**Background**
A pipeline contractor lays 46 in and 48 in line pipe. Before each root weld, the end of the line and the end of the next pipe must be held round and in line from inside. The crew needs a self-propelled pneumatic internal line-up clamp. It rides inside the pipe, stops at the open end, clamps both ends, then moves on to the next joint.

**Goals**
- Suit 46 and 48 in API 5L pipe with walls of 6.4 to 25.4 mm. Parts may be changed between bores. The first set is for 46 in pipe (1,168.4 mm outside) with a 6.4 mm wall.
- Press on each pipe end separately with at least 700 kN of total radial force at 16 bar, adjustable downward for thin walls.
- Hold the wall mismatch within 1.6 mm, and leave at least 30 mm free along the pipe under the joint.
- Travel 24 m at 0.5 m/s or more on the level.
- Work on slopes up to 12 degrees, in dry or wet bores.
- Stop by itself before it leaves the pipe.
- If air fails, stop and hold the machine, but keep a clamped pipe clamped.

**Constraints**
- Site air is 16 bar at most; there is no electric supply in the pipe. Any pressure vessel follows EN 13445.
- The crew works it through the next pipe with a reach rod of 25.4 mm, whose hook is 16 mm thick.
- Length up to 4.6 m; mass up to 2,100 kg, slung by crane from one point.
- While it travels in the first pipe size, all but the running gear, brakes and sensing parts clears the bore by 25 mm.
- 30 machines a year, at a works cost below €70,000.
- The maker is a steel fabrication and machining shop. Tooling for the whole machine may cost €25,000.

# The design

## What the pipe asks for

The first pipe has a bore radius of 1,168.4/2 − 6.4 = 577.8 mm. The machine must pass through it, then push outward with 700 kN on each side of the joint. I size lifting for the full 2,100 kg. For slopes I use 1.9 t, which asks 1,900 × 9.81 × sin 12° = 3.9 kN along the pipe.

## One cylinder for 24 shoes

Each pipe end gets a row of 24 shoes. A cylinder behind every shoe would need 29 kN, so a 152 mm bore at 16 bar. At a radius of 400 mm the shoes stand only 104 mm apart, so these cylinders don't fit.

One central cylinder per row does. Its 335 mm bore gives 141 kN at 16 bar. A cone could turn that outward, but 700 kN asks a force ratio of 5, so 184 mm of stroke for the 36.8 mm to the wall. Toggle links move fast at first and push hard at the end. With 200 mm links the shoes reach the wall after 88 mm of the piston's 104 mm stroke.

At first touch the links lean 9 degrees, and each shoe gets 141/24 × 6.3 = 37 kN. That makes about 890 kN a row before friction. As shoe and wall give 0.7 mm, it rises to 44 kN a shoe. At the end of the stroke a link could carry 78 kN. Its bushes then bear 78,000/(25 × 20) = 156 MPa, so I buy PTFE-fabric bushes rated at 180 MPa.

Links, pins, plungers and shoes are 42CrMo4. The 50 mm plungers are chromed and slide in phosphor bronze bushes, with wipers against dirt. Shims of 0.5 mm under the shoes suit them to the measured bore. The shoe rows leave 86 − 46 = 40 mm free under the joint.

## A head that bolts together

Two S355 guide rings stand on either side of a centre web. Sixteen M20 tie bolts and eight hollow studs pull the stack together, with the frame behind and the nose in front. The studs have a 12 mm bore and carry air through the head, so no hose crosses the shoe rows.

The barrels decide a cost question. Turned from solid, one would start as a blank of about 230 kg and end near 50 kg. A sand casting in ductile iron needs one pattern and a core box, which 60 barrels a year repay. It is cast with its cap and flange, then bored and honed. The pistons are milled from aluminium 7075-T6 plate. The conical housings are spun and welded to the head plates, then faced and bored as one, so welding distortion is cut away.

## Getting the next pipe over the nose

Eight laser-cut ribs form the nose. Each carries a wedge of wear steel that rises to R548, 7 mm above the retracted shoes. A pipe sliding on therefore rides over the front row.

## Air on board

A hose trailed from the open end would have to follow for 24 m and be pulled clear before each new pipe. I carry a tank instead: 610 mm across, with a 1,730 mm shell and dished ends, about 555 litres. Its 6 mm wall of mild steel, to be ordered as boiler plate P265GH where the model still lists S235, sees 1.6 × 302/6 = 81 MPa. The shell is rolled and the ends are spun.

A 24 m move takes 239 turns of each motor. At 58 N m and 6.2 bar a motor swallows at least 0.59 litres a turn, so both use about 2.0 m³ of free air. Clamping and releasing both rows takes about 0.6 m³. Together they draw the tank down by 4.7 bar before losses.

## Wheels that stay pressed on

Two idlers behind the head and two drive wheels further back stand 40 degrees from the bottom. A top wheel on an air-sprung arm presses the drive tyres down.

Each drive wheel has a bought 2 kW, 330 rpm air motor. Two chains give 40/13 × 33/13 = 7.8 to 1, so a 250 mm wheel runs at 42 rpm, or 0.55 m/s. At 92 % efficiency it gets 416 N m, and the pair can pull 6.7 kN against the 3.9 kN of the slope.

The wheels must swing to suit the bore. With motor and countershaft fixed to the frame and the wheel on an arm pivoted elsewhere, the chain would slacken or tighten as the arm moved. So the arm pivots on the countershaft itself, and carries both motor and wheel. Both chain lengths stay constant. The 42CrMo4 countershaft is 35 mm thick with 30 mm journals. It runs in 6306 bearings in bolted blocks, which let it be built up on the bench.

Arm plates are laser-cut and hubs are turned. Tyres and brake pads are moulded, in simple moulds, to keep tooling low.

## Brakes and stopping

Springs set the brakes and air releases them. With a worn pad the spring gives 8.5 kN, 488 mm from the arm's pivot; the pad sits at 350 mm. In a wet bore, with friction of 0.3 and drag working against the arm, each pad bears 10.5 kN. Two hold 2 × 0.3 × 10.5 = 6.3 kN.

A feeler on the nose must lie in the pipe for full speed. It trips 480 mm before the joint reaches the pipe's end. I estimate 165 mm to stop on the level and 360 mm down a wet 12 degree slope, provided that the tyres hold its speed until then. The crew then lets it creep to the mark at 60 mm/s, with a valve that works only while it is pulled.

A pilot-operated check valve on each ring cylinder traps its air, so a clamped row stays clamped when supply fails.

## Hoses and hand controls

There are no electrics. The pull valves sit in the nose, each with its own wire. All but the two for creeping can also be worked by lines along the reach rod. A push-pull cable works the wheel cylinders' valve in the drive bay. The motor hoses have slack for the whole swing of the arms.

## Building and servicing

Housings, nose, tank and frame are welded first. The housings are then faced and bored, and the wheel carriers' holes are made in line. Each half of the head is filled with its links, hub and cylinder. The halves go onto the centre web, frame and nose follow, and the tie bolts close the stack. Hoses and wires come last, and the shoes are shimmed in a gauge ring.

Piston seals can be changed with the head closed: the barrel slides back 80 mm. In front the air service unit comes off first, at the rear the bolted brake anchor post.

## Check against the brief

- **Pipe range:** met by changing shoes, wedges and brake pads; the running gear adjusts from R559 to R603. In most 48 in pipe the feeler's adjustable lever must be set longer, as in its first setting it reaches only R588. At the smallest bore the idler fork's 90 mm setting screw would come within about 2 mm of the wall, so that set needs one of 70 mm, which stays about 22 mm clear but isn't in the model yet.
- **Radial force:** met, about 890 kN at first touch by geometry against 700 kN, which leaves a fifth for friction; friction is to be measured. Each row has its own valve, and a regulator lowers the pressure for thin walls.
- **Mismatch of 1.6 mm:** to be tested.
- **Free space under the joint:** met, 40 mm against 30 mm.
- **Speed:** met by gearing, 0.55 m/s against 0.5 m/s.
- **24 m of travel:** to be tested. After such a move and one clamping the tank is at about 11 bar at best, so full clamping force needs a refill.
- **12 degree slope:** met in a dry bore, where the tyres need a friction of about 0.4 and dry rubber on steel gives 0.6 or more. Missed in a wet one: at 12 bar each tyre is pressed on with about 5.2 kN, and at 0.3 friction the pair pulls 3.1 kN of the 3.9 kN needed. Before release the top wheel must press harder, so that each drive tyre bears at least 1.2 × 3.9/(2 × 0.3) = 7.8 kN at the lowest tank pressure in travel, with a fifth in hand for rolling drag. The press cylinders, whose 14.7 kN at 12 bar hold each tyre out with only 14.7 × 195/404 = 7.1 kN, must be stronger too, and arms and tyres must be checked for that load. The model doesn't have these changes yet: it still has the top wheel that gives each tyre about 5.2 kN at 12 bar, and the press cylinders of 14.7 kN.
- **Holding without air:** met by calculation, 6.3 kN against 3.9 kN.
- **Clamp held without air:** provided by the check valves; leakage to be tested.
- **Automatic stop:** to be tested. Down a wet 12 degree slope it can't be relied on yet: with the brakes off, the tyres hold back only 3.1 kN of the 3.9 kN, so the clamp gains speed and may overrun the feeler's 480 mm. The firmer tyre pressure asked for above must cure this too, before anyone stands at the open end.
- **Tank to EN 13445:** approval and pressure test still to come.
- **Reach rod:** met; the towing eye has a 22 mm hole for its 16 mm hook. The two creep controls are for the hand, at the open end.
- **Length:** met, about 4.11 m to the towing eye and 4.14 m with the hanging hooks, of the 4.6 m allowed.
- **Mass:** met by adding up the pieces, which gives about 1.9 t against 2,100 kg; the first machine must be weighed. The specification still states 1,706 kg, which is too low, and must be corrected before anyone chooses a crane by it. It hangs from one eye over its centre of mass.
- **Travel clearance:** met, 577.8 − 548.4 = 29.4 mm at the wedges' outer corners, where 25 mm is asked.
- **Cost and tooling:** not costed. Before release the parts list must be priced against €70,000, and the pattern, core box, moulds and jigs against €25,000. Cast barrels, cut and welded plate, and bought motors, valves and bearings serve them.

design.py (build123d, millimetres) builds the pieces and their assembly, and ends with product, the parts list, where each made piece names the folder of its shop programs. Part 1 of 4:

FILE: design.py
"""Self-propelled pneumatic internal line-up clamp for 46-48 in pipe.

X runs along the pipe toward the nose, x = 0 is the front face of the nose ring. Angles round the
pipe count from the top toward -y. In the head, z counts outward from its middle plane.
"""
import math
from collections import defaultdict, namedtuple

from build123d import *


# ---------------------------------------------------------------- the pipe, 46 in x 6.4 (API 5L)
# Shoes with their screws, wedges and brake pads are the kit for one bore, and follow PIPE_R. They and the running gear cover R559 to R603.
PIPE_R = 1168.4 / 2 - 6.4

# ---------------------------------------------------------------- edges
EDGE_BREAK = 0.4  # chamfer on the cut edges that a hand meets, where a piece is too large to tumble; drawn on end rings and barrels only
SEAL_LEAD_ANGLE = 20  # the mouths of barrel and cover, where O-rings enter (ISO 3601-2)

# ---------------------------------------------------------------- head
SHOES = 24
SHOE_PITCH = 360 / SHOES
SHOE_ANGLES = [SHOE_PITCH * (k + 0.5) for k in range(SHOES)]
TIE_ANGLES = [SHOE_PITCH * k for k in range(SHOES)]
AIR_ANGLES = [15, 45, 60, 75, 105, 120, 255, 285]  # hollow studs in place of tie bolts
ROW_Z, TIE_R, TIE_HOLE = 43, 390, 21
HEAD_R, RING_IN_R, RING_T, BUSH_SEAT_R = 475, 355, 79.5, 473.5
WEB_T, WINDOW_R, WINDOW_D = 15, 225, 195
PLATE_T, PLATE_IN_R = 10, 325
END_R, END_IN_R, END_T = 483, 358, 12
PLATE_Z = WEB_T / 2 + RING_T
END_Z = PLATE_Z + PLATE_T
HEAD_HALF = END_Z + END_T
DOWEL_R, DOWEL_D, DOWEL_L, DOWEL_ANGLES = 445, 16, 40, (0, 180)
# A guide ring takes the upper dowels in a round hole and the lower ones in radial slots, so their distance may stray by 1 each way.
DOWEL_FIT, DOWEL_SLOT, DOWEL_SLOT_DEPTH, DOWEL_PILOT, DOWEL_LEAD = DOWEL_D + 0.05, 2, 32, 15, 0.5
PLATE_SCREW_ANGLES = (45, 135, 225, 315)
WIRE_R, WIRE_ANGLE = 368, 88
STUD_L, STUD_THREAD, STUD_BORE = 282, 36, 12

# ---------------------------------------------------------------- plungers and shoes
SHOE_R = round(PIPE_R - 37)  # retracted; the crown has the radius of the bore, and presses it with 17 MPa
SHOE_L, SHOE_W, SHOE_CORNER, SHOE_SEAT_R = 98, 46, 8, 508
SHOE_BASE = min(max(SHOE_R - 41, 488), 500)  # for thicker walls the shoe reaches further down the plunger's flats
SHOE_H = SHOE_R - SHOE_BASE  # 41 for walls of 6.4 to 15.9, 40 for 19.1, 34 for 25.4
TONGUE_W, TONGUE_H, SEAT_DEPTH = 32, 21, SHOE_SEAT_R - SHOE_BASE
SPACER_T, SHIM_T = 1.5, 0.5  # packed from 0 to 4, shim by shim, to suit the measured bore
PACK_T = SPACER_T + SHIM_T
SHOE_SCREW_HEAD, SHOE_SCREW_SUNK, SHOE_CBORE = 9, 1.5, 26  # DIN 7984 M16; in every kit its head lies under the crown
SHOE_SCREW_Z = SHOE_H - SHOE_SCREW_SUNK - SHOE_SCREW_HEAD
SHOE_SCREW_L = 5 * round((SHOE_SCREW_Z - SEAT_DEPTH + PACK_T + 24) / 5)
ROLLER_D, ROLLER_W, ROLLER_Y, ROLLER_PIN = 24, 14, 35, 10
ROLLER_PROUD = 0.1  # a hanging pipe turns on the rollers; clamped, their play and the wall give, and the crown bears
ROLLER_Z = math.sqrt((PIPE_R + ROLLER_PROUD - ROLLER_D / 2) ** 2 - ROLLER_Y ** 2) - PIPE_R + SHOE_H
CORNER_Y = SHOE_L / 2 - SHOE_CORNER
CORNER_R = math.sqrt((PIPE_R - SHOE_CORNER) ** 2 - CORNER_Y ** 2) - PIPE_R + SHOE_R
AXIS_Z = Vector(CORNER_R, CORNER_Y).rotate(Axis.Z, -SHOE_PITCH / 2).X + SHOE_CORNER  # over the lowest corner of a shoe
NOTCH_Y, NOTCH_Z, NOTCH_W, NOTCH_R = 18.5, SHOE_H - ROLLER_D - 1.5, ROLLER_W + 0.4, 4.5
PLUNGER_D, SLIDE_PLAY, FORK_END, FORK_DEPTH = 50, 0.08, 20, 42
BUSH_D, BUSH_L, BUSH_FLANGE_D, BUSH_FLANGE_T, WIPER_D, WIPER_T = 56, 118, 66, 10, 58, 5

# ---------------------------------------------------------------- toggles
LINK_L, LINK_W, LINK_WAIST, LINK_T, PIN_D, PIN_L, PIN_EDGE = 200, 40, 26, 20, 25, 41, 0.8
# The pins stand still, and only the links' self-lubricating bushes slide. Rated 180 MPa, they bear 88 at 44 kN and 156 at the stroke's end.
LINK_BUSH_D, LINK_BUSH_PLAY, LINK_BUSH_PRESS = 28, 0.04, 0.04
SLOT_W, PIN_PRESS, DOWEL_PRESS, BUSH_PRESS = LINK_T + 0.4, 0.04, 0.03, 0.07
HUB_PIN_R, LINK_LEAN, STROKE = 170, 119, 104  # 44 kN a shoe at 16 bar; the stroke ends 4.3 degrees short of dead centre, 1.9 past the bore
FORK_PIN_R = HUB_PIN_R + math.sqrt(LINK_L ** 2 - LINK_LEAN ** 2)
SHOE_TRAVEL = HUB_PIN_R + math.sqrt(LINK_L ** 2 - (LINK_LEAN - STROKE) ** 2) - FORK_PIN_R
PLUNGER_TOP = round(SHOE_SEAT_R - PACK_T - FORK_PIN_R, 2)
HUB_R, HUB_T, HUB_BORE, HUB_SLOT_R, HUB_SLOT_DEPTH, SEAT_W = 195, 42, 100, 149, 34, PIN_D + 0.1
PIN_SEAT_DEPTH = PIN_D  # the pins are ground oversize by their press, so the retainer clamps them in their seats
HUB_Z = ROW_Z + LINK_LEAN + PIN_D / 2 - PIN_SEAT_DEPTH
HUB_LEAD = 1  # chamfer on the mouths of slots and seats
RETAINER_T, RETAINER_R, RETAINER_IN_R, RETAINER_SCREW_R = 10, 186, 100, 122
CUP_FLANGE_D, CUP_FLANGE_T, CUP_BORE, CUP_DEPTH, CUP_H, CUP_SCREW_R = 150, 14, 76, 36, 54, 62
STEM_D, STEM_L, STEM_THREAD, STEM_PLAY = 50, 121, 38, 0.15  # the gland may lie 0.35 off the sleeve; spigots and dowels keep it within 0.3
SLEEVE_D, SLEEVE_L, SLEEVE_FLANGE_D, SLEEVE_FLANGE_T, SLEEVE_SCREW_R = 70, 114, 110, 12, 45

# ---------------------------------------------------------------- ring cylinders
CONE_T, CONE_H, CONE_HOLE_R, CONE_TOP_R, CONE_FOOT_R, CONE_BEND = 6, 131, 222, 248, 346, 15
CONE_SLOPE = math.degrees(math.atan2(CONE_H, CONE_FOOT_R - CONE_TOP_R))
BREATHER_ANGLE, BREATHER_UP = 116, 27  # along the cone from its foot; it vents the toggle housing as the plungers move
FLANGE_R, FLANGE_T, FLANGE_IN_R, FLANGE_SCREW_R, FLANGE_SCREWS = 235, 25, 185, 210, 16
FLANGE_Z = END_Z + CONE_H + CONE_T
COVER_T, COVER_PORT_R, COVER_PORT_Z, COVER_DUCT_R = 30, 239, 14.5, 150
SPIGOT_R, SPIGOT_W, SPIGOT_H = FLANGE_IN_R - 0.11, 10, 3  # centres the cover in the cone flange, which is bored after welding
COVER_Z = FLANGE_Z + FLANGE_T
BARREL_Z = COVER_Z + COVER_T
BORE, BARREL_D, PILOT, RUN_OUT = 335, 368, 3, (1, 2)
RUN_OUT_RAMP = RUN_OUT[0] / math.tan(math.radians(SEAL_LEAD_ANGLE))  # the honed bore ends in a slope at the cap too
BARREL_LEAD = 5  # the barrel's mouth is 338.6, the O-rings on the piston 336.2; at the stroke's end their grooves stay 3 behind it
PILOT_RELIEF = 0.2  # under the barrel's pilot, so that only its flange bears on the cover
PILOT_R = (BARREL_D / 2 + 1, BORE / 2 - 1)  # the barrel centres itself on the piston before its screws are tightened
COVER_SEAL_D, CORD, CORD_W, CORD_DEPTH = 345, 5, 6.6, 4
PISTON_T, PISTON_D, PISTON_BOSS_R, PISTON_RELIEF, NUT_RECESS_D, NUT_RECESS = 40, 334.4, 90, 2, 72, 16
PISTON_SEAL_Z, BAND_W, BAND_T = (8.3, 31.7), 10, 2.5
PISTON_GROOVE, ROD_GROOVE = 4.4, 3.5  # sliding O-rings are squeezed 12 % (ISO 3601-2, pneumatic)
BARREL_L = PILOT + STROKE + PISTON_T
CAP_R, CAP_T, CAP_PORT_R = 178, 25, 115
BARREL_H = BARREL_L + CAP_T
CAST_STOCK, SCREW_LAND = 3, 40  # the barrel is cast in one with its cap and its flange, which are both faced
# To change a piston's seals in place, run it in to the cover and slide the barrel off it by 80. In front the service unit comes
# off first (2 screws), at the rear the anchor post (4 screws, 2 pins); the tie bolts stay tight.
ROD_D, ROD_THREAD, ROD_STUD, ROD_NUT_T = 60, 30, 50, 15  # M30 x 2
ROD_Z = HUB_Z + HUB_T + CUP_H
ROD_L = BARREL_Z + STROKE - ROD_Z
ROD_TIP = ROD_L + PISTON_T - NUT_RECESS + ROD_NUT_T
ROD_THREADS = [(-ROD_STUD, -12), (ROD_TIP, ROD_TIP - 20)]
GLAND_D, GLAND_FLANGE_D, GLAND_FLANGE_T, GLAND_SCREW_R, ROD_SEAL_Z, GLAND_SEAL_Z = 80, 140, 10, 60, 20, 8
GLAND_LEAD = 3  # the mouth of the cover's bore is 82.2, the O-ring on the gland 81.2

# ---------------------------------------------------------------- nose
RIBS = 8
RIB_HALF = 180 / RIBS
RIB_ANGLES = [RIB_HALF * (2 * k + 1) for k in range(RIBS)]
RIB_T, RIB_W, RIB_BEND = 20, 38, 250
NOSE_HUB_D, NOSE_HUB_X, NOSE_HUB_L = 125, 660, 60
RIB_KNEE, RIB_TIP = (600, 415), (708, NOSE_HUB_D / 2)
RIB_SLOPE = math.degrees(math.atan2(END_R - RIB_KNEE[1], RIB_KNEE[0]))
WEDGE_T, WEDGE_SCREW_X = 12, (32, 210)
WEDGE_CREST = SHOE_R + 7  # a pipe that lies on two wedges clears the shoes between them by 4
WEDGE = [(12, 450), (232, 426), (236, 450), (28, WEDGE_CREST), (16, WEDGE_CREST)]  # the toe lies 6 under the edge of the rib
STRUT_D, STRUT_X, STRUT_R, STRUT_ANGLES = 16, 622, 255, (90, 135, 225, 270)
HANDLE_X, HANDLE_R, HANDLE_BEND = 628, 258, 32
EYE_W, EYE_H, EYE_BODY, EYE_L, EYE_TONGUE, EYE_HOLE = 45, 40, 95, 148, 24, 22
SHELF_T, SHELF_Z, SHELF_X = 10, 335, (350, 475)
SHELF_HALF = SHELF_Z * math.tan(math.radians(RIB_HALF)) + RIB_T / 2 / math.cos(math.radians(RIB_HALF))
SHELF_SCREW_X, SHELF_SCREW_Y = 460, (-120, -30, 30, 120)
HANGER_X, HANGER_R, HANGER = 375, 364, (40, 8, 62)
PULL_X, PULL_W, PULL_Z, PULL_VALVE_Y, PAD_T = 600, 80, -38, (-130, -195, 130, 195), 8
RIB_VALVE_X, FAR_VALVE_X, RIB_VALVE_Y, RIB_PAD = (262, 410), (250, 378), 20, (70, 90)
STOP_X, STOP_Y, STOP_PAD, STOP_VALVE = 322, 55, (70, 100), (110, 60, 110)
STOP_STEM, STOP_BUTTON = 24, (40, 14, 28)  # the button faces outward beside its rib, 18 under the edge: across, from and to
KNOB_Y, KNOB_Z, KNOB_TAB, KNOB_WIRE = -230, 58, (88, 46), (-62, 0)
GUIDE_W, GUIDE_H, GUIDE_X, CREEP_GUIDE_Y, RELEASE_GUIDE_R, STOP_GUIDE_R = 24, 56, 628, 232, 207, 170  # each short wire has a guide of its own
FEELER, FEELER_VALVE, FEELER_PAD, FEELER_L, FEELER_ROLLER = (450, 378), (56, 50), (80, 60), 195, 30  # trips 480 before the joint reaches the pipe's end
FEELER_LEAN = 22  # the bore lays it back so far
BLOCK_X, BLOCK_W, BLOCK_H, BLOCK_FRONT = 430, 60, 40, 40  # section of manifold and inlet block
MANIFOLD_L, INLET_L, INLET_Y, RING_VALVE_Y, GAUGE_Y = 290, 120, 75, 78, 60
RING_VALVE, RING_VALVE_SCREWS = (130, 40, 45), [(-40, 12), (40, 12)]
PULL_VALVE, PULL_VALVE_SCREWS, LEVER_TIP = (56, 36, 28), [(0, -12), (0, 12)], (18, 0, 56)
STOP_LEVER_TIP = (28, 0, STOP_VALVE[2] + 42)

# ---------------------------------------------------------------- frame and tank
FRAME_X = -2 * HEAD_HALF
BULKHEAD_X, BULKHEAD_T, BULKHEAD_R, BULKHEAD_IN_R = -1365, 15, 465, 340
BAR, BAR_R, BAR_ANGLES = 40, 442, (30, 69, 107)
TIE_BAR, TIE_BAR_X, TIE_BAR_R = 25, -1055, 423
TIE_MITRE = (BAR_ANGLES[1] - BAR_ANGLES[0]) / 2
CRADLE_X, CRADLE_T, CRADLE_R, CRADLE_IN_R = -590, 20, 380, 196  # the rear barrel passes through it with 10 to spare
POST_X, POST_HALF, POST_Z = CRADLE_X - CRADLE_T, 68, (-360, 75)  # carries the brake anchors, 23 behind the barrel
POST_SCREWS = [(z, y) for z in (-230, -332) for y in (-42, 42)]
HORN_R, HORN_BACK_R, HORN_TIP, HORN_X, HORN_PLAY = 245, 300, 15, -430, 0.5  # the carriers' horns take the cradle between them
BRIDGE_X, BRIDGE_H = -650, 64
SLING_X, SLING_Z, SLING_HOLE, SLING_R, SLING_FOOT = -510, 467, 21, 25, (-660, -300)  # over the centre of mass, for a 3.25 t shackle
DECK_X, DECK_W, DECK_Z = -790, 140, 160
REGULATOR_X, REGULATOR_Y, REGULATOR_Z, REGULATOR_PLATE = -810, -370, 50, (80, 90)
REGULATOR_SCREWS = [(-18, 20), (18, 20)]
DRIVE_VALVE, DRIVE_VALVE_Y, DRIVE_VALVE_SCREWS, THROTTLE_H = (80, 220, 70), -80, [(0, -50), (0, 50)], 58
WHEEL_VALVE_Y, JUNCTION_Y, JUNCTION, JUNCTION_SCREWS = 110, 270, (50, 110, 30), [(15, -20), (15, 20)]
CABLE_ROD = DECK_W / 2 + PAD_T - LEVER_TIP[0] - 2  # from the sheath's bracket on the deck's edge to the wheel valve's lever
TANK_R, TANK_T, TANK_X, TANK_L, SEAM_ANGLE = 305, 6, -1300, 1730, 112
SEAM_W, SEAM_H = 10, 0.15  # cap of the long weld, planished
DISH_SKIRT, DISH_KNUCKLE, DISH_CROWN = 25, 94, 488  # DIN 28013
BOSS_D, BOSS_H, BOSS_SPIGOT, BOSS_HOLE = 40, 14, 30, 31
HAND_BORE, HAND_SPIGOT, HAND_HOLE, HAND_D = 120, 194, 195, 204  # a handhole in each end (EN 13445-5)
HAND_RING_H, HAND_RING_T, HAND_COVER_T, HAND_SCREW_R, HAND_SEAL_D = 14, 30, 15, 84, 130
SHELL_BOSSES = [(-2970, 0), (-2800, 0), (-1420, 180)]  # plug, relief valve
TANK_PADS, TANK_PAD, BULKHEAD_SCREW_R = [(-2580, 35), (-2170, 35), (-2820, 124), (-2240, 0)], (110, 24, 3), 415
GUSSET_T, GUSSET_L, GUSSET_ANGLES, TAB_ANGLES = 12, 400, (120, 160, 200, 240), (-28, 28)

# ---------------------------------------------------------------- running gear: (x, radius), t across, outboard positive
GEAR_ANGLE = 140
BEARING_ID, BEARING_OD, BEARING_W, BEARING_SPLIT = 25, 52, 15, 33.6  # 6205
BEARING_SEAT, BEARING_JOURNAL = BEARING_OD - 0.02, BEARING_ID + 0.01  # N7, k5
CARRIER_T, CARRIER_LOW, CARRIER_HIGH, CARRIER_TOP, CARRIER_SCREWS = 15, -72, 102, 480, [(-280, 427), (-280, 453)]
SHAFT_D, JOURNAL_D, SHAFT_BEARING_OD, SHAFT_BEARING_W, SHAFT_BEARING_SPLIT = 35, 30, 72, 19, 44.6  # 6306 NR
SNAP_RING_D, SNAP_RING_T, SNAP_RING_Z, END_FLOAT = 78.6, 1.7, 5, 0.2  # the snap rings lie against the blocks' faced inner sides
SHOULDERS = (CARRIER_LOW + SNAP_RING_Z, CARRIER_HIGH - SNAP_RING_Z)
# Each bearing sits in a one-piece block. Its tenon lies in a groove across the carrier's milled end, so the shaft spaces the blocks.
FOOT_X, FOOT_HALF, FOOT_T, FOOT_SCREW_R, BEARING_BLOCK_R, SHAFT_COLLAR_D = -662, 75, 20, 63, 50, 42
TENON_W, TENON_H, TENON_PLAY, TENON_GROOVE = 40, 5, 0.06, 13
ARM_T = 12
ARM_LOW, ARM_HIGH = CARRIER_LOW - CARRIER_T - 1, CARRIER_HIGH + CARRIER_T + 1
Chain = namedtuple("Chain", "pitch roller plate inner width tooth small large links t")
MOTOR_CHAIN = Chain(12.7, 8.51, 11.8, 7.75, 15, 7, 13, 40, 88, 84)  # ISO 606 08B-1: pulls 2.2 kN, breaks at 17.8
WHEEL_CHAIN = Chain(19.05, 12.07, 16.1, 11.68, 19.5, 11, 13, 33, 66, 50)  # ISO 606 12B-1: pulls 4.1 kN, breaks at 28.9
SLACKEN, TAKE_UP = 3, 10  # axle and motor slide so far along their chains, and are jacked to 1 % of sag
JACK_LUG, JACK_T, JACK_REACH, JACK_L = (30, 28), 16, 28, 60  # the screws stand 16 off their plate; a socket needs 12
AXLE_COLLAR = (44, 20.5, 22)  # under the axle's nut; the jack screw bears on it, outside the arm


def centres(c):
    free = c.links - (c.small + c.large) / 2
    return c.pitch / 4 * (free + math.sqrt(free ** 2 - 8 * ((c.large - c.small) / math.tau) ** 2))


def behind(point, distance, radius):
    return point[0] - math.sqrt(distance ** 2 - (radius - point[1]) ** 2), radius


TYRE_D, TYRE_W, RIM_D, TREADS, TREAD_W, TREAD_DEPTH, TREAD_L = 250, 80, 206, 14, 16, 12, 32
PIVOT = (-750, 420)
WHEEL = behind(PIVOT, centres(WHEEL_CHAIN), 468)
MOTOR = behind(PIVOT, centres(MOTOR_CHAIN), 239)
PRESS_STAY, ARM_STAY, PRESS_ANCHOR = (-908, 221), (-997, 405), (-628, 232)
MOTOR_PILOT, MOTOR_SCREW_R, MOTOR_FLANGE_T, MOTOR_L, MOTOR_SHAFT = 70, 56, 12, 215, 20
MOTOR_FLANGE_R, MOTOR_RING_T, MOTOR_BOSS, MOTOR_BOSS_ANGLE = 66, 20, 57, -105
WHEEL_PILOT, WHEEL_BOSS_D, WHEEL_SCREW_R = 70, 120, 47
PINION_HUB, KEY_L, KEY_W, KEY_H, KEY_DEPTH, KEY_T = 20, 56, 10, 8, 5, 60  # DIN 6885 A 10 x 8
UNIT_BOLTS, UNIT_FLANGE, UNIT_H, UNIT_RING_D, UNIT_LOCK_Z = 116.5, 13, 42.2, 39.7, 37.5  # FYTB 30 TF
SHAFT_ENDS = (ARM_LOW - ARM_T - UNIT_H - 1.2, ARM_HIGH + ARM_T + UNIT_H + 1.2)
STAY_D, STAY_END, STAY_THREAD, STAY_HOLE, COLLAR_D = 25, 38, 30, 20.2, 32
ARM_STAY_D, AXLE_END, HEAVY_WASHER = 30, 62, (44, 21, 8)  # DIN 7349
IDLER, IDLER_D, IDLER_W, IDLER_RIM_D, FORK_GAP = (-335, 487.5), 180, 50, 150, 60
FORK_TAIL, FORK_PIVOT = FORK_PINS = [(-545, 432), (-452, 432)]
FORK_SWING, FORK_HOLE, FORK_SPACER_D = (-9, 14), STAY_D + 0.05, 40  # the fork swings on its front pin, from R559 to R603
FORK_BAR, FORK_SCREW_L, IDLER_TREAD, IDLER_SKIRT = (60, 20), 90, 7.5, 4
TOP_PIVOT, TOP_WHEEL, TOP_CRANK, TOP_ANCHOR = (-795, 426), (-1210, 440), (-795, 311), (-545, 311)
SPINE, SPINE_H, SPINE_END, PIVOT_BUSH_D = 50, 40, -822, 30
LIFT_X, LIFT_Z, LIFT_D, LIFT_TAB = (-1065, -850), 483, 42, (422, 444)
LUG_T, LUG_GAP, LUG_R, EYE_T, CLEVIS_D, CLIP_GROOVE, CLIP_T, CLIP_PLAY = 10, 25, 26, 24, 25, 23.9, 1.2, 0.6  # DIN 471 25
AirCylinder = namedtuple("AirCylinder", "d start end rod length port eye cap", defaults=(CLEVIS_D, 28))
PRESS_CYLINDER = AirCylinder(137, 36, 200, 32, math.dist(PRESS_ANCHOR, PRESS_STAY), 50, ARM_STAY_D)
TOP_CYLINDER = AirCylinder(137, 36, 200, 32, math.dist(TOP_ANCHOR, TOP_CRANK), 50)

# ---------------------------------------------------------------- brakes: (x, distance from the axis), as applied
BRAKE_PIVOT, BRAKE_TAIL, BRAKE_ANCHOR, BRAKE_SWING = (-262, 432), (-750, 442), (-745, 35), 9
BRAKE_PAD_X, BRAKE_SEAT_R, BRAKE_SEAT_T, BRAKE_WEB = -612, 493, 15, 110
BRAKE_PAD = (180, 150, PIPE_R - BRAKE_SEAT_R - BRAKE_SEAT_T)
BRAKE_BLOCK, BRAKE_SCREW_Z, BRAKE_PLATE_T, PAD_FLOOR = (235, 50, 100), 28, 10, 14
BRAKE_BLOCK_Y = -1.5  # its flank keeps the tie bolt's nut from turning
# The pad is solid rubber of 70 Shore A, vulcanised onto a metal back. It squashes 0.2 under 12 kN, and shears 2.5 under 5.7 kN of drag.
PAD_LINING, PAD_HOLE, PAD_DOWELS, PAD_DOWEL_DEPTH = 15, 44, [(-50, 0), (50, 0)], 27
PAD_BACK_T = round(BRAKE_PAD[2] - PAD_LINING)
PAD_WASHER = (40, 17, 6)  # DIN 7349
BRAKE_GAP = BRAKE_BLOCK[2] + 1
BRAKE_Z = BRAKE_GAP / 2 - LUG_GAP / 2
_tail = Vector(*BRAKE_PIVOT) + (Vector(*BRAKE_TAIL) - Vector(*BRAKE_PIVOT)).rotate(Axis.Z, BRAKE_SWING)
BRAKE_TAIL_OFF = (_tail.X, _tail.Y)
# Its spring: wire 18 on a coil of 138, 4.5 active turns, 90 N/mm, 108 long when solid. Caps, piston and stroke leave it 116.
# It gives 16 kN drawn in (965 MPa, 8 bar), 9.1 kN as the pad meets the bore, and 8.5 kN with the pad worn by 5.
BRAKE_CYLINDER = AirCylinder(180, 30, 286, 32, math.dist(BRAKE_ANCHOR, BRAKE_TAIL_OFF), 268, cap=14)

# ---------------------------------------------------------------- threads and holes
G12, G14 = 20.96, 13.16  # ISO 228 G1/2 and G1/4
PITCH = {5: 0.8, 6: 1, 8: 1.25, 10: 1.5, 12: 1.75, 16: 2, 20: 2.5, G12: 1.814, G14: 1.337}
CORE = {5: 4.2, 6: 5, 8: 6.8, 10: 8.5, 12: 10.2, 16: 14, 20: 17.5, G12: 19, G14: 11.8}
Fitting = namedtuple("Fitting", "stud flats collar ferrule length bore hose knee reach")
FITTING = {G12: Fitting(11, 27, 9, 24, 46, 12.5, 19, 22, 46), G14: Fitting(8, 17, 7, 15, 32, 6, 12, 16, 34)}  # hoses DN 12 and DN 6
UP, DOWN, FORE, AFT, LEFT, RIGHT = (0, 0, 1), (0, 0, -1), (1, 0, 0), (-1, 0, 0), (0, 1, 0), (0, -1, 0)
Drilling = namedtuple("Drilling", "at along d depth tap tap_depth ream sink", defaults=(0, 0, False, 0))


def polar(r, angle, *z):
    return (r * math.cos(math.radians(angle)), r * math.sin(math.radians(angle)), *z)


def bolt_circle(r, count, start=0.0):
    return [polar(r, start + 360 * k / count) for k in range(count)]


def heading(a, b):
    return math.degrees(math.atan2(b[1] - a[1], b[0] - a[0]))


def drilled(points, d, t, sink=0, under=0):
    return [Drilling((*p, t), DOWN, d, t + under + 1, sink=sink) for p in points]


def reamed(points, d, t):
    return [Drilling((*p, t), DOWN, d, t + 2, ream=True, sink=d + 1) for p in points]


def tapped(points, m, t):
    return [Drilling((*p, t), DOWN, CORE[m], t + 4 * PITCH[m], m, t + 2 * PITCH[m]) for p in points]


def blind(at, along, m, depth):
    return Drilling(at, along, CORE[m], depth + math.ceil(2 * PITCH[m]), m, depth)


def port_holes(ports):
    return [blind(at, tuple(-v for v in out), size, FITTING[size].stud + 3) for at, out, size in ports.values()]


TIES = [polar(TIE_R, a) for a in TIE_ANGLES]
DOWELS = [polar(DOWEL_R, a) for a in DOWEL_ANGLES]
PLATE_SCREWS = [polar(DOWEL_R, a) for a in PLATE_SCREW_ANGLES]
WIRE_WAYS = [polar(WIRE_R, a) for a in (WIRE_ANGLE, -WIRE_ANGLE)]
FLANGE_BOLTS = bolt_circle(FLANGE_SCREW_R, FLANGE_SCREWS, 180 / FLANGE_SCREWS)
SLEEVE_SCREWS = bolt_circle(SLEEVE_SCREW_R, 4, 22.5)
GLAND_SCREWS = bolt_circle(GLAND_SCREW_R, 4, 45)
CUP_SCREWS = bolt_circle(CUP_SCREW_R, 6)
RETAINER_SCREWS = bolt_circle(RETAINER_SCREW_R, 8)
MOTOR_SCREWS, MOTOR_TURN = bolt_circle(MOTOR_SCREW_R, 4, 45), heading(MOTOR, PIVOT)
WHEEL_SCREWS = bolt_circle(WHEEL_SCREW_R, 6)
FOOT_SCREWS = [(FOOT_X, PIVOT[1] + s * FOOT_SCREW_R, CARRIER_T / 2) for s in (-1, 1)]
HAND_SCREWS = bolt_circle(HAND_SCREW_R, 8, 22.5)
BULKHEAD_SCREWS = [polar(BULKHEAD_SCREW_R, a) for a in GUSSET_ANGLES[::3]]
UNIT_SCREWS = [(PIVOT[0] + s * UNIT_BOLTS / 2, PIVOT[1]) for s in (-1, 1)]
BRAKE_SCREWS = [(z * BRAKE_SCREW_Z, s * BRAKE_PIVOT[1]) for s in (-1, 1) for z in (-1, 1)]
WEDGE_SCREWS = [(x, END_R - RIB_W / 2 - x * math.tan(math.radians(RIB_SLOPE))) for x in WEDGE_SCREW_X]

# Air ports: place, way out, thread.
COVER_PORTS = {"A": ((COVER_PORT_R, 0, COVER_PORT_Z), FORE, G12)}
CAP_PORTS = {"A": ((CAP_PORT_R, 0, BARREL_H), UP, G12)}
_slant = Vector(FORE).rotate(Axis.Y, -CONE_SLOPE)
_normal = _slant.rotate(Axis.Y, 90)
BREATHER_SEAT = (tuple(Vector(CONE_FOOT_R, 0, CONE_H) - _slant * BREATHER_UP + _normal * CONE_T), tuple(_normal))
MANIFOLD_PORTS = {"plug": ((0, MANIFOLD_L / 2, BLOCK_H / 2), LEFT, G12), "in": ((0, -MANIFOLD_L / 2, BLOCK_H / 2), RIGHT, G12),
                  "gauge": ((BLOCK_FRONT, GAUGE_Y, BLOCK_H / 2), FORE, G14)}
INLET_PORTS = {"tank": ((0, -INLET_L / 2, BLOCK_H / 2), RIGHT, G12), "fill": ((0, -25, BLOCK_H), UP, G12), "out": ((0, 22, BLOCK_H), UP, G12),
               "gauge": ((BLOCK_FRONT, 0, BLOCK_H / 2), FORE, G14)}
JUNCTION_PORTS = {"in": ((-8, -JUNCTION[1] / 2, 13), RIGHT, G14), **{n: ((-8, y, JUNCTION[2]), UP, G14) for n, y in zip("ABC", (-28, 4, 36))}}
RING_VALVE_PORTS = {"A": ((-20, 0, RING_VALVE[2]), UP, G12), "B": ((20, 0, RING_VALVE[2]), UP, G12),
                    "X": ((-52, -RING_VALVE[1] / 2, 25), RIGHT, G14), "Y": ((52, -RING_VALVE[1] / 2, 25), RIGHT, G14)}
PULL_VALVE_PORTS = {"P": ((-PULL_VALVE[0] / 2, 0, 14), AFT, G14), "A": ((PULL_VALVE[0] / 2, 0, 14), FORE, G14)}
FEELER_PORTS = {n: ((-FEELER_VALVE[0] / 2, y, 14), AFT, G14) for n, y in (("P", -12), ("A", 12))}
SERVICE_PORTS = {"in": ((-40, -70, 200), RIGHT, G12), "out": ((-40, 70, 200), LEFT, G12)}
STOP_PORTS = {"A": ((-STOP_VALVE[0] / 2, 0, 80), AFT, G12), "P": ((STOP_VALVE[0] / 2, 0, 80), FORE, G12), "B": ((0, STOP_VALVE[1] / 2, 80), LEFT, G12),
              **{n: ((x, -STOP_VALVE[1] / 2, 80), RIGHT, G14) for n, x in (("A1", -39), ("A2", -13), ("A3", 13), ("A4", 39))}}
CHECK_PORTS = {"in": ((0, 0, 50), UP, G12)}
TANK_VALVE_PORTS = {"out": ((0, 0, 80), UP, G12)}
CLAMP_REGULATOR_PORTS = {"in": ((0, 0, 70), UP, G12)}
HOLDING_PORTS = {"in": ((24, 0, 30), FORE, G12), "pilot": ((-24, 0, 30), AFT, G14)}
THROTTLE_PORTS = {"pilot": ((24, 0, 26), FORE, G14), "on": ((-24, 0, 26), AFT, G14), "out": ((0, 0, THROTTLE_H), UP, G12)}
EXHAUST_PORTS = {"in": ((24, 0, 30), FORE, G14)}
REGULATOR_PORTS = {"in": ((30, 30, 0), FORE, G12), "out": ((0, 60, 0), LEFT, G12), "branch": ((-30, 30, 0), AFT, G14)}
DRIVE_VALVE_PORTS = {**{n: ((-40, y, 40), AFT, G12) for n, y in zip(("A1", "B1", "A2", "B2"), (-75, -25, 25, 75))}, "P": ((0, 0, 70), UP, G12),
                     **{n: ((40, y, 40), FORE, G14) for n, y in zip(("brake 1", "back", "brake 2", "creep", "release"), (-80, -40, 0, 40, 80))},
                     "exhaust": ((0, -88, 70), UP, G12), "run": ((-26, -28, 70), UP, G14)}
MOTOR_PORTS = {"A": ((-19, 0, MOTOR_L), UP, G12), "B": ((19, 0, MOTOR_L), UP, G12),
               "oil": (polar(MOTOR_BOSS, MOTOR_BOSS_ANGLE, MOTOR_L - 16), polar(1, MOTOR_BOSS_ANGLE, 0), G12)}


def cylinder_ports(c):
    return {"A": ((c.port, 0, c.d / 2 + 2), UP, G12 if c is BRAKE_CYLINDER else G14)}


# What is drilled, reamed and tapped in each piece.
HOLES = {
    "Guide ring": [Drilling(polar(BUSH_SEAT_R, a, ROW_Z - WEB_T / 2), polar(-1, a, 0), BUSH_D, HEAD_R - RING_IN_R + 5, ream=True, sink=BUSH_D + 2) for a in SHOE_ANGLES]
    + drilled(TIES, TIE_HOLE, RING_T) + drilled(WIRE_WAYS, 8, RING_T) + reamed(DOWELS[:1], DOWEL_FIT, RING_T)
    + [blind((*p, RING_T), DOWN, 10, 20) for p in PLATE_SCREWS],
    "Centre web": drilled(WIRE_WAYS, 8, WEB_T) + reamed(DOWELS, DOWEL_D - DOWEL_PRESS, WEB_T) + reamed([(0, 0)], SLEEVE_D, WEB_T)
    + tapped(bolt_circle(SLEEVE_SCREW_R, 8, 22.5), 10, WEB_T),
    "Head plate": drilled(WIRE_WAYS, 8, PLATE_T) + reamed(DOWELS, DOWEL_D - DOWEL_PRESS, PLATE_T) + drilled(PLATE_SCREWS, 11, PLATE_T, 23),
    "Nose ring": drilled(WIRE_WAYS[:1], 8, END_T),
    "Frame ring": drilled(WIRE_WAYS[:1], 8, END_T) + drilled(BRAKE_SCREWS, 13.5, END_T, 27.5),
    "Cone": [blind(BREATHER_SEAT[0], tuple(-_normal), G14, CONE_T + 4)],
    "Cone flange": tapped(FLANGE_BOLTS, 16, FLANGE_T),
    "Barrel": drilled(FLANGE_BOLTS, 17.5, PILOT + FLANGE_T) + [blind(CAP_PORTS["A"][0], DOWN, G12, CAP_T + 4)],
    "Inner cover": drilled(FLANGE_BOLTS, 17.5, COVER_T) + [blind((*p, 0), UP, 8, 17) for p in GLAND_SCREWS] + port_holes(COVER_PORTS)
    + [Drilling(COVER_PORTS["A"][0], AFT, 10, COVER_PORT_R - COVER_DUCT_R + 2), Drilling((COVER_DUCT_R, 0, COVER_T), DOWN, 12, 18)],
    "Gland": drilled(GLAND_SCREWS, 9, GLAND_FLANGE_T),
    "Guide sleeve": drilled(SLEEVE_SCREWS, 11, SLEEVE_FLANGE_T) + [Drilling(polar(SLEEVE_D / 2, -22.5, 18), polar(-1, -22.5, 0), 6, 14)],  # vents the room between the stems
    "Guide stem": [Drilling((STEM_D / 2, 0, 62), AFT, 10, STEM_D + 1)],
    "Hub cup": drilled(CUP_SCREWS, 13.5, CUP_FLANGE_T),
    "Toggle hub": tapped(CUP_SCREWS, 12, HUB_T) + [blind((*p, 0), UP, 10, 20) for p in RETAINER_SCREWS],
    "Link": reamed([(0, 0), (LINK_L, 0)], LINK_BUSH_D, LINK_T),
    "Plunger": [Drilling((0, PLUNGER_D / 2, 0), RIGHT, PIN_D - PIN_PRESS, PLUNGER_D + 2, ream=True), blind((0, 0, PLUNGER_TOP), DOWN, 16, 30)],
    "Nose rib": tapped(WEDGE_SCREWS, 10, RIB_T),
    "Wedge": drilled(WEDGE_SCREWS, 11, WEDGE_T),
    "Wire guide": drilled([(0, 0)], 5, PAD_T, 7),
    "Bulkhead": tapped(BULKHEAD_SCREWS, 10, BULKHEAD_T),
    "Towing eye": [blind((0, 0, 0), FORE, 20, 36)],
    "Nose shelf": tapped([(SHELF_SCREW_X, y) for y in SHELF_SCREW_Y], 8, SHELF_T),
    "Pull shelf": tapped([(x - 8, y + v) for v in PULL_VALVE_Y for x, y in PULL_VALVE_SCREWS], 5, PAD_T),
    "Knob tab": tapped([(0, 0)], 10, PAD_T) + drilled([KNOB_WIRE], 5, PAD_T, 7),
    "Rib pad": tapped(PULL_VALVE_SCREWS, 5, PAD_T),
    "Stop pad": tapped(PULL_VALVE_SCREWS, 5, PAD_T) + drilled([(0, 0)], 12, PAD_T),
    "Feeler pad": tapped(PULL_VALVE_SCREWS, 5, PAD_T),
    "Manifold": port_holes(MANIFOLD_PORTS) + drilled([(SHELF_SCREW_X - BLOCK_X, y) for y in SHELF_SCREW_Y[::3]], 9, BLOCK_H)
    + [Drilling(MANIFOLD_PORTS[n][0], way, d, depth) for n, way, d, depth in (("plug", RIGHT, 14, MANIFOLD_L / 2 + 1), ("in", LEFT, 15, MANIFOLD_L / 2 + 1),
                                                                              ("gauge", AFT, 6, BLOCK_FRONT))]
    + [Drilling((BLOCK_FRONT - BLOCK_W, s * RING_VALVE_Y, BLOCK_H / 2), FORE, 10, 18) for s in (-1, 1)]
    + [blind((BLOCK_FRONT - BLOCK_W, s * RING_VALVE_Y + y, BLOCK_H / 2 + z), FORE, 6, 12) for s in (-1, 1) for y, z in RING_VALVE_SCREWS],
    "Inlet block": port_holes(INLET_PORTS) + [Drilling(INLET_PORTS["tank"][0], LEFT, 14, 96), Drilling(INLET_PORTS["gauge"][0], AFT, 6, BLOCK_FRONT)]
    + drilled([(SHELF_SCREW_X - BLOCK_X, y + INLET_Y) for y in SHELF_SCREW_Y[:2]], 9, BLOCK_H),
    "Junction block": port_holes(JUNCTION_PORTS) + [Drilling(JUNCTION_PORTS["in"][0], LEFT, 10, 98)] + drilled(JUNCTION_SCREWS, 6.6, JUNCTION[2]),
    "Valve deck": tapped([(x, y + DRIVE_VALVE_Y) for x, y in DRIVE_VALVE_SCREWS], 8, SHELF_T)
    + tapped([(x, y + WHEEL_VALVE_Y) for x, y in PULL_VALVE_SCREWS], 5, SHELF_T) + tapped([(x, y + JUNCTION_Y) for x, y in JUNCTION_SCREWS], 6, SHELF_T),
    "Tank shell": [Drilling(polar(TANK_R, a - SEAM_ANGLE, x - TANK_X + TANK_L), polar(-1, a - SEAM_ANGLE, 0), BOSS_HOLE, 2 * TANK_T) for x, a in SHELL_BOSSES],
    "Tank boss": [Drilling((0, 0, BOSS_H), DOWN, CORE[G12], BOSS_H + TANK_T + 8, G12, BOSS_H + TANK_T + 4)],
    "Handhole ring": [blind((*p, HAND_RING_H), DOWN, 10, 19) for p in HAND_SCREWS],
    "Handhole cover": drilled(HAND_SCREWS, 11, HAND_COVER_T) + tapped([(0, 0)], G12, HAND_COVER_T),
    "Cradle": tapped(POST_SCREWS, 16, CRADLE_T),
    "Anchor post": drilled(POST_SCREWS, 17.5, CRADLE_T),
    "Cable bracket": tapped([(0, 0)], 10, PAD_T),
    "Carrier": reamed([FORK_PIVOT], FORK_HOLE, CARRIER_T) + [blind(p, FORE, 8, 23) for p in FOOT_SCREWS] + tapped(CARRIER_SCREWS, 10, CARRIER_T),
    "Bearing block": reamed([PIVOT], SHAFT_BEARING_OD - 0.02, CARRIER_T) + [Drilling(p, AFT, 9, FOOT_T + 1) for p in FOOT_SCREWS],
    "Fork bar": tapped([(0, 0)], 16, FORK_BAR[1]),
    "Jack lug": tapped([(0, 0)], 10, ARM_T),
    "Motor ring": tapped(MOTOR_SCREWS, 8, MOTOR_RING_T),
    "Press lug": reamed([PRESS_ANCHOR], CLEVIS_D, LUG_T),
    "Top lug": reamed([TOP_ANCHOR], CLEVIS_D, LUG_T),
    "Brake anchor": reamed([(BRAKE_ANCHOR[0], s * BRAKE_ANCHOR[1]) for s in (-1, 1)], CLEVIS_D, LUG_T),
    "Spine": [Drilling((TOP_PIVOT[0], SPINE / 2, 0), RIGHT, PIVOT_BUSH_D, SPINE + 2, ream=True, sink=PIVOT_BUSH_D + 1)],
    "Motor plate": drilled([PRESS_STAY, ARM_STAY], STAY_HOLE, ARM_T) + tapped(UNIT_SCREWS, 10, ARM_T),
    "Arm plate": drilled([PRESS_STAY, ARM_STAY], STAY_HOLE, ARM_T) + tapped(UNIT_SCREWS, 10, ARM_T),
    "Fork plate": drilled([IDLER], STAY_HOLE, ARM_T) + reamed(FORK_PINS, FORK_HOLE, ARM_T),
    "Top plate": drilled([TOP_PIVOT, TOP_WHEEL, TOP_CRANK], STAY_HOLE, ARM_T),
    "Drive hub": [blind((*p, WHEEL_CHAIN.t), DOWN, 10, 20) for p in WHEEL_SCREWS],
    "Wheel sprocket": drilled(WHEEL_SCREWS, 11, WHEEL_CHAIN.tooth),
    "Motor sprocket": [Drilling((0, 19, 19), RIGHT, CORE[6], 14, 6, 12)],
    "Pinion sprocket": [Drilling((-27.5, 0, 20), FORE, CORE[6], 18, 6, 15)],
    "Counter sprocket": [Drilling((-27.5, 0, 20), FORE, CORE[6], 18, 6, 15)],
    "Bearing insert": [Drilling((0, UNIT_RING_D / 2, UNIT_LOCK_Z), RIGHT, CORE[6], 8, 6, 6)],
    "Brake plate": reamed([BRAKE_PIVOT, BRAKE_TAIL], CLEVIS_D, BRAKE_PLATE_T),
    "Pad seat": tapped([(0, 0)], 16, BRAKE_SEAT_T) + reamed(PAD_DOWELS, DOWEL_D - DOWEL_PRESS, BRAKE_SEAT_T),
    "Pad back": [Drilling((*p, 0), UP, DOWEL_D + 0.2, PAD_DOWEL_DEPTH, sink=DOWEL_D + 2) for p in PAD_DOWELS],
    "Brake block": [Drilling((BRAKE_PIVOT[0], 0, BRAKE_BLOCK[2] / 2), DOWN, CLEVIS_D, BRAKE_BLOCK[2] + 2, ream=True, sink=CLEVIS_D + 1)]
    + [blind((FRAME_X, 0, s * BRAKE_SCREW_Z), AFT, 12, 22) for s in (-1, 1)],
}
BASE = (Align.CENTER, Align.CENTER, Align.MIN)
TOP = (Align.CENTER, Align.CENTER, Align.MAX)


# ================================================================ sketches and features that pieces share
def at(origin=(0, 0, 0), z=UP, x=None):
    return Location(Plane(origin=origin, z_dir=z, x_dir=x))


def drill(holes):
    """Cuts drilled, reamed and tapped holes into the piece that is being built."""
    tools = []
    for h in holes:
        r = (h.tap or h.d) / 2
        mouth = [(h.sink / 2 + 0.5, -0.5), (r, h.sink / 2 - r)] if h.sink else [(r, -0.5)]
        thread = [(r, h.tap_depth), (h.d / 2, h.tap_depth)] if h.tap else []
        side = [(0, -0.5), *mouth, *thread, (h.d / 2, h.depth), (0, h.depth + 0.3 * h.d)]
        section = Face(Wire.make_polygon([(x, 0, z) for x, z in side]))
        tools.append(at(h.at, h.along) * Solid.revolve(section, 360, Axis.Z))
    add(tools, mode=Mode.SUBTRACT)


def half_section(*corners):
    """The section of a round piece: corners (radius, z), or (radius, z, chamfer)."""
    points = []
    for before, corner, after in zip(corners[-1:] + corners, corners, corners[1:] + corners):
        here = Vector(*corner[:2])
        points += [here + (Vector(*p[:2]) - here).normalized() * corner[2] for p in (before, after)] if corner[2:] else [here]
    with BuildSketch(Plane.XZ) as section:
        with BuildLine():
            Polyline(*points, close=True)
        make_face()
    return section.sketch


def groove(r, floor, z, width):
    return half_section((r, z - width / 2), (floor, z - width / 2), (floor, z + width / 2), (r, z + width / 2))


def annulus(outer, inner):
    with BuildSketch() as ring:
        Circle(outer)
        Circle(inner, mode=Mode.SUBTRACT)
    return ring.sketch


def outline(*corners):
    """A polygon: corners (x, y), or (x, y, radius)."""
    with BuildSketch() as shape:
        with BuildLine():
            Polyline(*[c[:2] for c in corners], close=True)
        make_face()
        for x, y, radius in (c for c in corners if c[2:]):
            fillet(shape.vertices().sort_by_distance((x, y, 0))[0], radius)
    return shape.sketch


def wrapped(*bosses):
    """The outline of a band round bosses (centre, radius), listed counter-clockwise."""
    normals = []
    for (a, ra), (b, rb) in zip(bosses, bosses[1:] + bosses):
        normals.append(math.degrees(math.atan2(b[1] - a[1], b[0] - a[0]) - math.acos((ra - rb) / math.dist(a, b))))
    with BuildSketch() as shape:
        with BuildLine():
            arcs = []
            for k, (centre, radius) in enumerate(bosses):
                arcs.append(CenterArc(centre, radius, normals[k - 1], (normals[k] - normals[k - 1]) % 360))
            for arc, following in zip(arcs, arcs[1:] + arcs):
                Line(arc @ 1, following @ 0)
        make_face()
    return shape.sketch


def hexagon(flats, z=0):
    with BuildSketch(Plane.XY.offset(z)) as shape:
        RegularPolygon(flats / 2, 6, major_radius=False)
    return shape.sketch


def plate(sketch, thickness, holes=(), cut=()):
    """A piece of plate, with round holes (centres, diameter) that are cut and holes that are drilled."""
    with BuildPart() as part:
        extrude(sketch, thickness, dir=UP)
        for points, d in cut:
            with Locations(*points):
                Cylinder(d / 2, thickness, align=BASE, mode=Mode.SUBTRACT)
        if holes:
            drill(holes)
    return part.part


def turned(*corners, holes=()):
    with BuildPart() as part:
        revolve(half_section(*corners), Axis.Z)
        if holes:
            drill(holes)
    return part.part


def tube(outer, inner, length, edge=0.5):
    return turned((inner / 2, 0, edge), (outer / 2, 0, edge), (outer / 2, length, edge), (inner / 2, length, edge))


def oblong(w, h, corner=3):
    with BuildSketch() as shape:
        RectangleRounded(w, h, corner)
    return shape.sketch


def between_spokes(radius, half_angle, spoke):
    """Half the length of a chord that butts against two radial spokes."""
    a = math.radians(half_angle)
    return radius * math.tan(a) - spoke / 2 / math.cos(a)


def bar_point(angle, r, t):
    """A point of a lengthwise bar's section, as (up, toward -y); t counts toward the top."""
    v = Vector(r, -t).rotate(Axis.Z, angle)
    return v.X, v.Y


# ================================================================ head
def ring_outline():
    """The rim has a flat for the flange of each bush."""
    with BuildSketch() as shape:
        add(annulus(HEAD_R, RING_IN_R))
        RegularPolygon(BUSH_SEAT_R, SHOES, major_radius=False, mode=Mode.INTERSECT)
    return shape.sketch


def dowel_slot():
    with BuildSketch() as slot:
        with Locations(DOWELS[1]):
            SlotCenterToCenter(DOWEL_SLOT, DOWEL_FIT, rotation=DOWEL_ANGLES[1])
    return slot.sketch


def make_guide_ring():
    with BuildPart() as ring:
        extrude(ring_outline(), RING_T, dir=UP)
        for z, inward in ((0, UP), (RING_T, DOWN)):
            extrude(Pos(0, 0, z) * dowel_slot(), DOWEL_SLOT_DEPTH, dir=inward, mode=Mode.SUBTRACT)
        faces = ring.faces().filter_by(Plane.XY).sort_by(Axis.Z)
        chamfer([edge for face in (faces[0], faces[-1]) for edge in face.inner_wires().sort_by(SortBy.LENGTH)[0].edges()], DOWEL_LEAD)
        drill(HOLES["Guide ring"] + drilled(DOWELS[1:], DOWEL_PILOT, RING_T))
    return ring.part


def make_centre_web():
    with BuildPart() as web:
        with BuildSketch():
            Circle(HEAD_R)
            with Locations(*TIES):
                Circle(TIE_HOLE / 2, mode=Mode.SUBTRACT)
            with PolarLocations(WINDOW_R, 6):
                Circle(WINDOW_D / 2, mode=Mode.SUBTRACT)
        extrude(amount=WEB_T)
        drill(HOLES["Centre web"])
    return web.part


def make_head_plate():
    return plate(annulus(HEAD_R, PLATE_IN_R), PLATE_T, HOLES["Head plate"], [(TIES, TIE_HOLE)])


def end_outline():
    with BuildSketch() as shape:
        add(annulus(END_R, END_IN_R))
        with Locations(*TIES):
            Circle(TIE_HOLE / 2, mode=Mode.SUBTRACT)
    return shape.sketch


def end_ring(holes):
    with BuildPart() as ring:
        extrude(end_outline(), END_T, dir=UP)
        chamfer([edge for edge in ring.edges().filter_by(GeomType.CIRCLE) if edge.radius > TIE_HOLE], EDGE_BREAK)
        drill(holes)
    return ring.part


def make_nose_ring():
    return end_ring(HOLES["Nose ring"])


def make_frame_ring():
    return end_ring(HOLES["Frame ring"])


def cone_line(off=0):
    """The cone's inside from its small end outward, or the line that lies off further out."""
    centre = (CONE_TOP_R - CONE_BEND * math.tan(math.radians(CONE_SLOPE / 2)), CONE_BEND)
    with BuildLine() as line:
        Line((CONE_HOLE_R, -off), (centre[0], -off))
        bend = CenterArc(centre, CONE_BEND + off, -90, CONE_SLOPE)
        Line(bend @ 1, Vector(CONE_FOOT_R, CONE_H) + Vector(*polar(off, CONE_SLOPE - 90)))
    return line.wire()

def dish_line(off=0):
    """The inside of a tank end from its centre hole outward, or the line that lies off further out."""
    ring = TANK_R - TANK_T - DISH_KNUCKLE
    crown = math.degrees(math.asin(ring / (DISH_CROWN - DISH_KNUCKLE)))
    hole = math.degrees(math.asin(HAND_HOLE / 2 / (DISH_CROWN + off)))
    centre = Vector(0, DISH_CROWN) + Vector(*polar(DISH_CROWN - DISH_KNUCKLE, crown - 90))
    with BuildLine() as line:
        CenterArc((0, DISH_CROWN), DISH_CROWN + off, hole - 90, crown - hole)
        knuckle = CenterArc(centre, DISH_KNUCKLE + off, crown - 90, 90 - crown)
        Line(knuckle @ 1, knuckle @ 1 + Vector(0, DISH_SKIRT))
    return line.wire()


def spun(line, thickness, holes=()):
    inside, outside = line(), line(thickness)
    with BuildPart() as part:
        with BuildSketch(Plane.XZ):
            with BuildLine():
                add([inside, outside])
                Line(inside @ 0, outside @ 0)
                Line(inside @ 1, outside @ 1)
            make_face()
        revolve(axis=Axis.Z)
        if holes:
            drill(holes)
    return part.part


def make_cone():
    return spun(cone_line, CONE_T, HOLES["Cone"])


def make_cone_flange():
    return turned((FLANGE_IN_R, 0), (FLANGE_R, 0), (FLANGE_R, FLANGE_T), (FLANGE_IN_R, FLANGE_T, 0.5), holes=HOLES["Cone flange"])


def make_air_stud():
    return turned((STUD_BORE / 2, 0), (10, 0, 1.2), (10, STUD_L, 1.2), (STUD_BORE / 2, STUD_L))


def make_guide_bush():
    bore, seat, flange = (PLUNGER_D + BUSH_PRESS) / 2, (BUSH_D + BUSH_PRESS) / 2, BUSH_FLANGE_D / 2  # the bore closes to size as it is pressed in
    floor = BUSH_FLANGE_T - WIPER_T
    return turned((bore, -BUSH_L, 1), (seat, -BUSH_L, 1), (seat, 0), (flange, 0), (flange, BUSH_FLANGE_T, 1),
                  (WIPER_D / 2, BUSH_FLANGE_T, 0.5), (WIPER_D / 2, floor), (bore, floor))


def plunger_blank():
    r = (PLUNGER_D - SLIDE_PLAY) / 2
    return turned((0, -FORK_END), (r, -FORK_END, 1), (r, PLUNGER_TOP, 1), (0, PLUNGER_TOP))


def make_plunger():
    blank = plunger_blank()
    with BuildPart() as plunger:
        add(blank)
        with Locations((0, 0, -FORK_END)):
            Box(PLUNGER_D, SLOT_W, FORK_DEPTH, align=BASE, mode=Mode.SUBTRACT)
        with Locations(*[(0, s * (TONGUE_W - 0.1 + 10) / 2, PLUNGER_TOP) for s in (-1, 1)]):
            Box(PLUNGER_D, 10, TONGUE_H, align=TOP, mode=Mode.SUBTRACT)  # the flats keep the shoe square
        drill(HOLES["Plunger"])
    return plunger.part


def shoe_outline():
    with BuildSketch() as shape:
        with Locations((0, SHOE_H - PIPE_R)):
            Circle(PIPE_R)
        Rectangle(SHOE_L, 2 * SHOE_H, align=(Align.CENTER, Align.MIN), mode=Mode.INTERSECT)
        fillet(shape.vertices().group_by(Axis.Y)[-1], SHOE_CORNER)
        chamfer(shape.vertices().group_by(Axis.Y)[0], 3)
    return shape.sketch


def make_shoe():
    with BuildPart() as shoe:
        extrude(Plane.YZ * shoe_outline(), SHOE_W / 2, both=True)
        Box(SHOE_W, TONGUE_W, SEAT_DEPTH, align=BASE, mode=Mode.SUBTRACT)
        with BuildSketch(Plane.XY.offset(NOTCH_Z)):
            with Locations((0, NOTCH_Y + SHOE_L / 4), (0, -NOTCH_Y - SHOE_L / 4)):
                RectangleRounded(NOTCH_W, SHOE_L / 2, NOTCH_R)
        extrude(amount=SHOE_W, mode=Mode.SUBTRACT)
        with Locations((0, 0, SHOE_H)):
            CounterBoreHole(17.5 / 2, SHOE_CBORE / 2, SHOE_H - SHOE_SCREW_Z)
        with BuildSketch(Plane.YZ):
            with Locations((ROLLER_Y, ROLLER_Z), (-ROLLER_Y, ROLLER_Z)):
                Circle((ROLLER_PIN - DOWEL_PRESS) / 2)
        extrude(amount=SHOE_W, both=True, mode=Mode.SUBTRACT)
    return shoe.part


def make_shoe_roller():
    return tube(ROLLER_D, ROLLER_PIN + 0.1, ROLLER_W)


def packing(thickness):
    return plate(oblong(SHOE_W - 1, TONGUE_W - 1), thickness, cut=[([(0, 0)], 17)])


def make_shoe_spacer():
    return packing(SPACER_T)


def make_shoe_shim():
    return packing(SHIM_T)


def make_link():
    with BuildSketch() as bone:
        with Locations((0, 0), (LINK_L, 0)):
            Circle(LINK_W / 2)
        Rectangle(LINK_L, LINK_WAIST, align=(Align.MIN, Align.CENTER))
        fillet([v for v in bone.vertices() if abs(v.Y) > 1], LINK_W)
    return plate(bone.sketch, LINK_T, HOLES["Link"])


def pin_blank(stock):
    r, edge = (PIN_D + PIN_PRESS) / 2 + stock, PIN_EDGE + stock
    return turned((0, 0), (r, 0, edge), (r, PIN_L, edge), (0, PIN_L))


def make_link_pin():
    return pin_blank(0)


def pin_seat():
    """One side of the 24-sided, round-bottomed groove in which the link pins lie."""
    with BuildPart() as seat:
        with BuildSketch(Plane.XZ):
            with Locations((HUB_PIN_R, 0)):
                SlotOverall(2 * PIN_SEAT_DEPTH, SEAT_W, rotation=90)
                RegularPolygon(SEAT_W / 2 + HUB_LEAD, 4)
        extrude(amount=PIN_L, both=True)
        for s in (-1, 1):
            split(bisect_by=Plane(origin=(0, 0, 0), z_dir=polar(1, s * (SHOE_PITCH / 2 - 90), 0)))
    return seat.part


def slot_mouth():
    """The lead-in of one link slot."""
    with BuildPart() as mouth:
        with BuildSketch():
            with Locations((HUB_SLOT_R + 30, 0)):
                SlotCenterToCenter(60, SLOT_W + 2 * HUB_LEAD)
        extrude(amount=2 * HUB_LEAD, taper=45)
    return mouth.part


def make_toggle_hub():
    seat, mouth = pin_seat(), slot_mouth()
    with BuildPart() as hub:
        extrude(annulus(HUB_R, HUB_BORE / 2), HUB_T)
        with BuildSketch():
            with PolarLocations(HUB_SLOT_R + 30, SHOES, SHOE_PITCH / 2):
                SlotCenterToCenter(60, SLOT_W)
        extrude(amount=HUB_SLOT_DEPTH, mode=Mode.SUBTRACT)
        with PolarLocations(0, SHOES, SHOE_PITCH / 2):
            add(mouth, mode=Mode.SUBTRACT)
            add(seat, mode=Mode.SUBTRACT)
        drill(HOLES["Toggle hub"])
    return hub.part


def make_pin_retainer():
    with BuildSketch() as spider:
        add(annulus(RETAINER_R, RETAINER_IN_R))
        with PolarLocations(HUB_SLOT_R + 32, SHOES, SHOE_PITCH / 2):
            SlotCenterToCenter(60, LINK_T + 2, mode=Mode.SUBTRACT)
    return plate(spider.sketch, RETAINER_T, cut=[(RETAINER_SCREWS, 11)])


def make_hub_cup():
    spigot, wall, flange = HUB_BORE / 2 - 0.03, HUB_BORE / 2 - 1, CUP_FLANGE_D / 2
    return turned((CUP_BORE / 2, -6, 1), (spigot, -6, 1), (spigot, 0), (flange, 0, 1), (flange, CUP_FLANGE_T, 1), (wall, CUP_FLANGE_T),
                  (wall, CUP_H, 2), (ROD_THREAD / 2 + 0.05, CUP_H, 1), (ROD_THREAD / 2 + 0.05, CUP_DEPTH), (CUP_BORE / 2, CUP_DEPTH), holes=HOLES["Hub cup"])


def make_guide_stem():
    r, thread = (STEM_D - STEM_PLAY) / 2, STEM_L - STEM_THREAD
    return turned((0, 0), (r, 0, 1), (r, STEM_L, 1), (ROD_THREAD / 2, STEM_L), (ROD_THREAD / 2, thread), (ROD_THREAD / 2 - 1, thread),
                  (ROD_THREAD / 2 - 1, thread - 6), (0, thread - 6), holes=HOLES["Guide stem"])


def make_guide_sleeve():
    bore, r, flange = STEM_D / 2, SLEEVE_D / 2 - 0.03, SLEEVE_FLANGE_D / 2
    return turned((bore, -7, 1), (r, -7, 1), (r, 0), (flange, 0, 0.5), (flange, SLEEVE_FLANGE_T, 0.5), (SLEEVE_D / 2 - 2, SLEEVE_FLANGE_T),
                  (SLEEVE_D / 2 - 2, SLEEVE_L, 1), (bore, SLEEVE_L, 1), holes=HOLES["Guide sleeve"])


# ================================================================ ring cylinders
def cover_outline(bore):
    with BuildSketch() as shape:
        Circle(FLANGE_R)
        Rectangle(COVER_PORT_R, 36, align=(Align.MIN, Align.CENTER))  # a pad for the fitting
        Circle(bore / 2, mode=Mode.SUBTRACT)
    return shape.sketch


def make_inner_cover():
    with BuildPart() as cover:
        extrude(cover_outline(GLAND_D), COVER_T)
        extrude(annulus(SPIGOT_R, SPIGOT_R - SPIGOT_W), -SPIGOT_H)
        extrude(Plane.XY.offset(COVER_T) * annulus(*PILOT_R), -PILOT - PILOT_RELIEF, mode=Mode.SUBTRACT)
        extrude(Plane.XY.offset(COVER_T) * annulus(COVER_SEAL_D / 2 + CORD, COVER_SEAL_D / 2 + CORD - CORD_W), -PILOT - CORD_DEPTH, mode=Mode.SUBTRACT)
        Cone(GLAND_D / 2 + GLAND_LEAD * math.tan(math.radians(SEAL_LEAD_ANGLE)), GLAND_D / 2, GLAND_LEAD, align=BASE, mode=Mode.SUBTRACT)
        drill(HOLES["Inner cover"])
    return cover.part
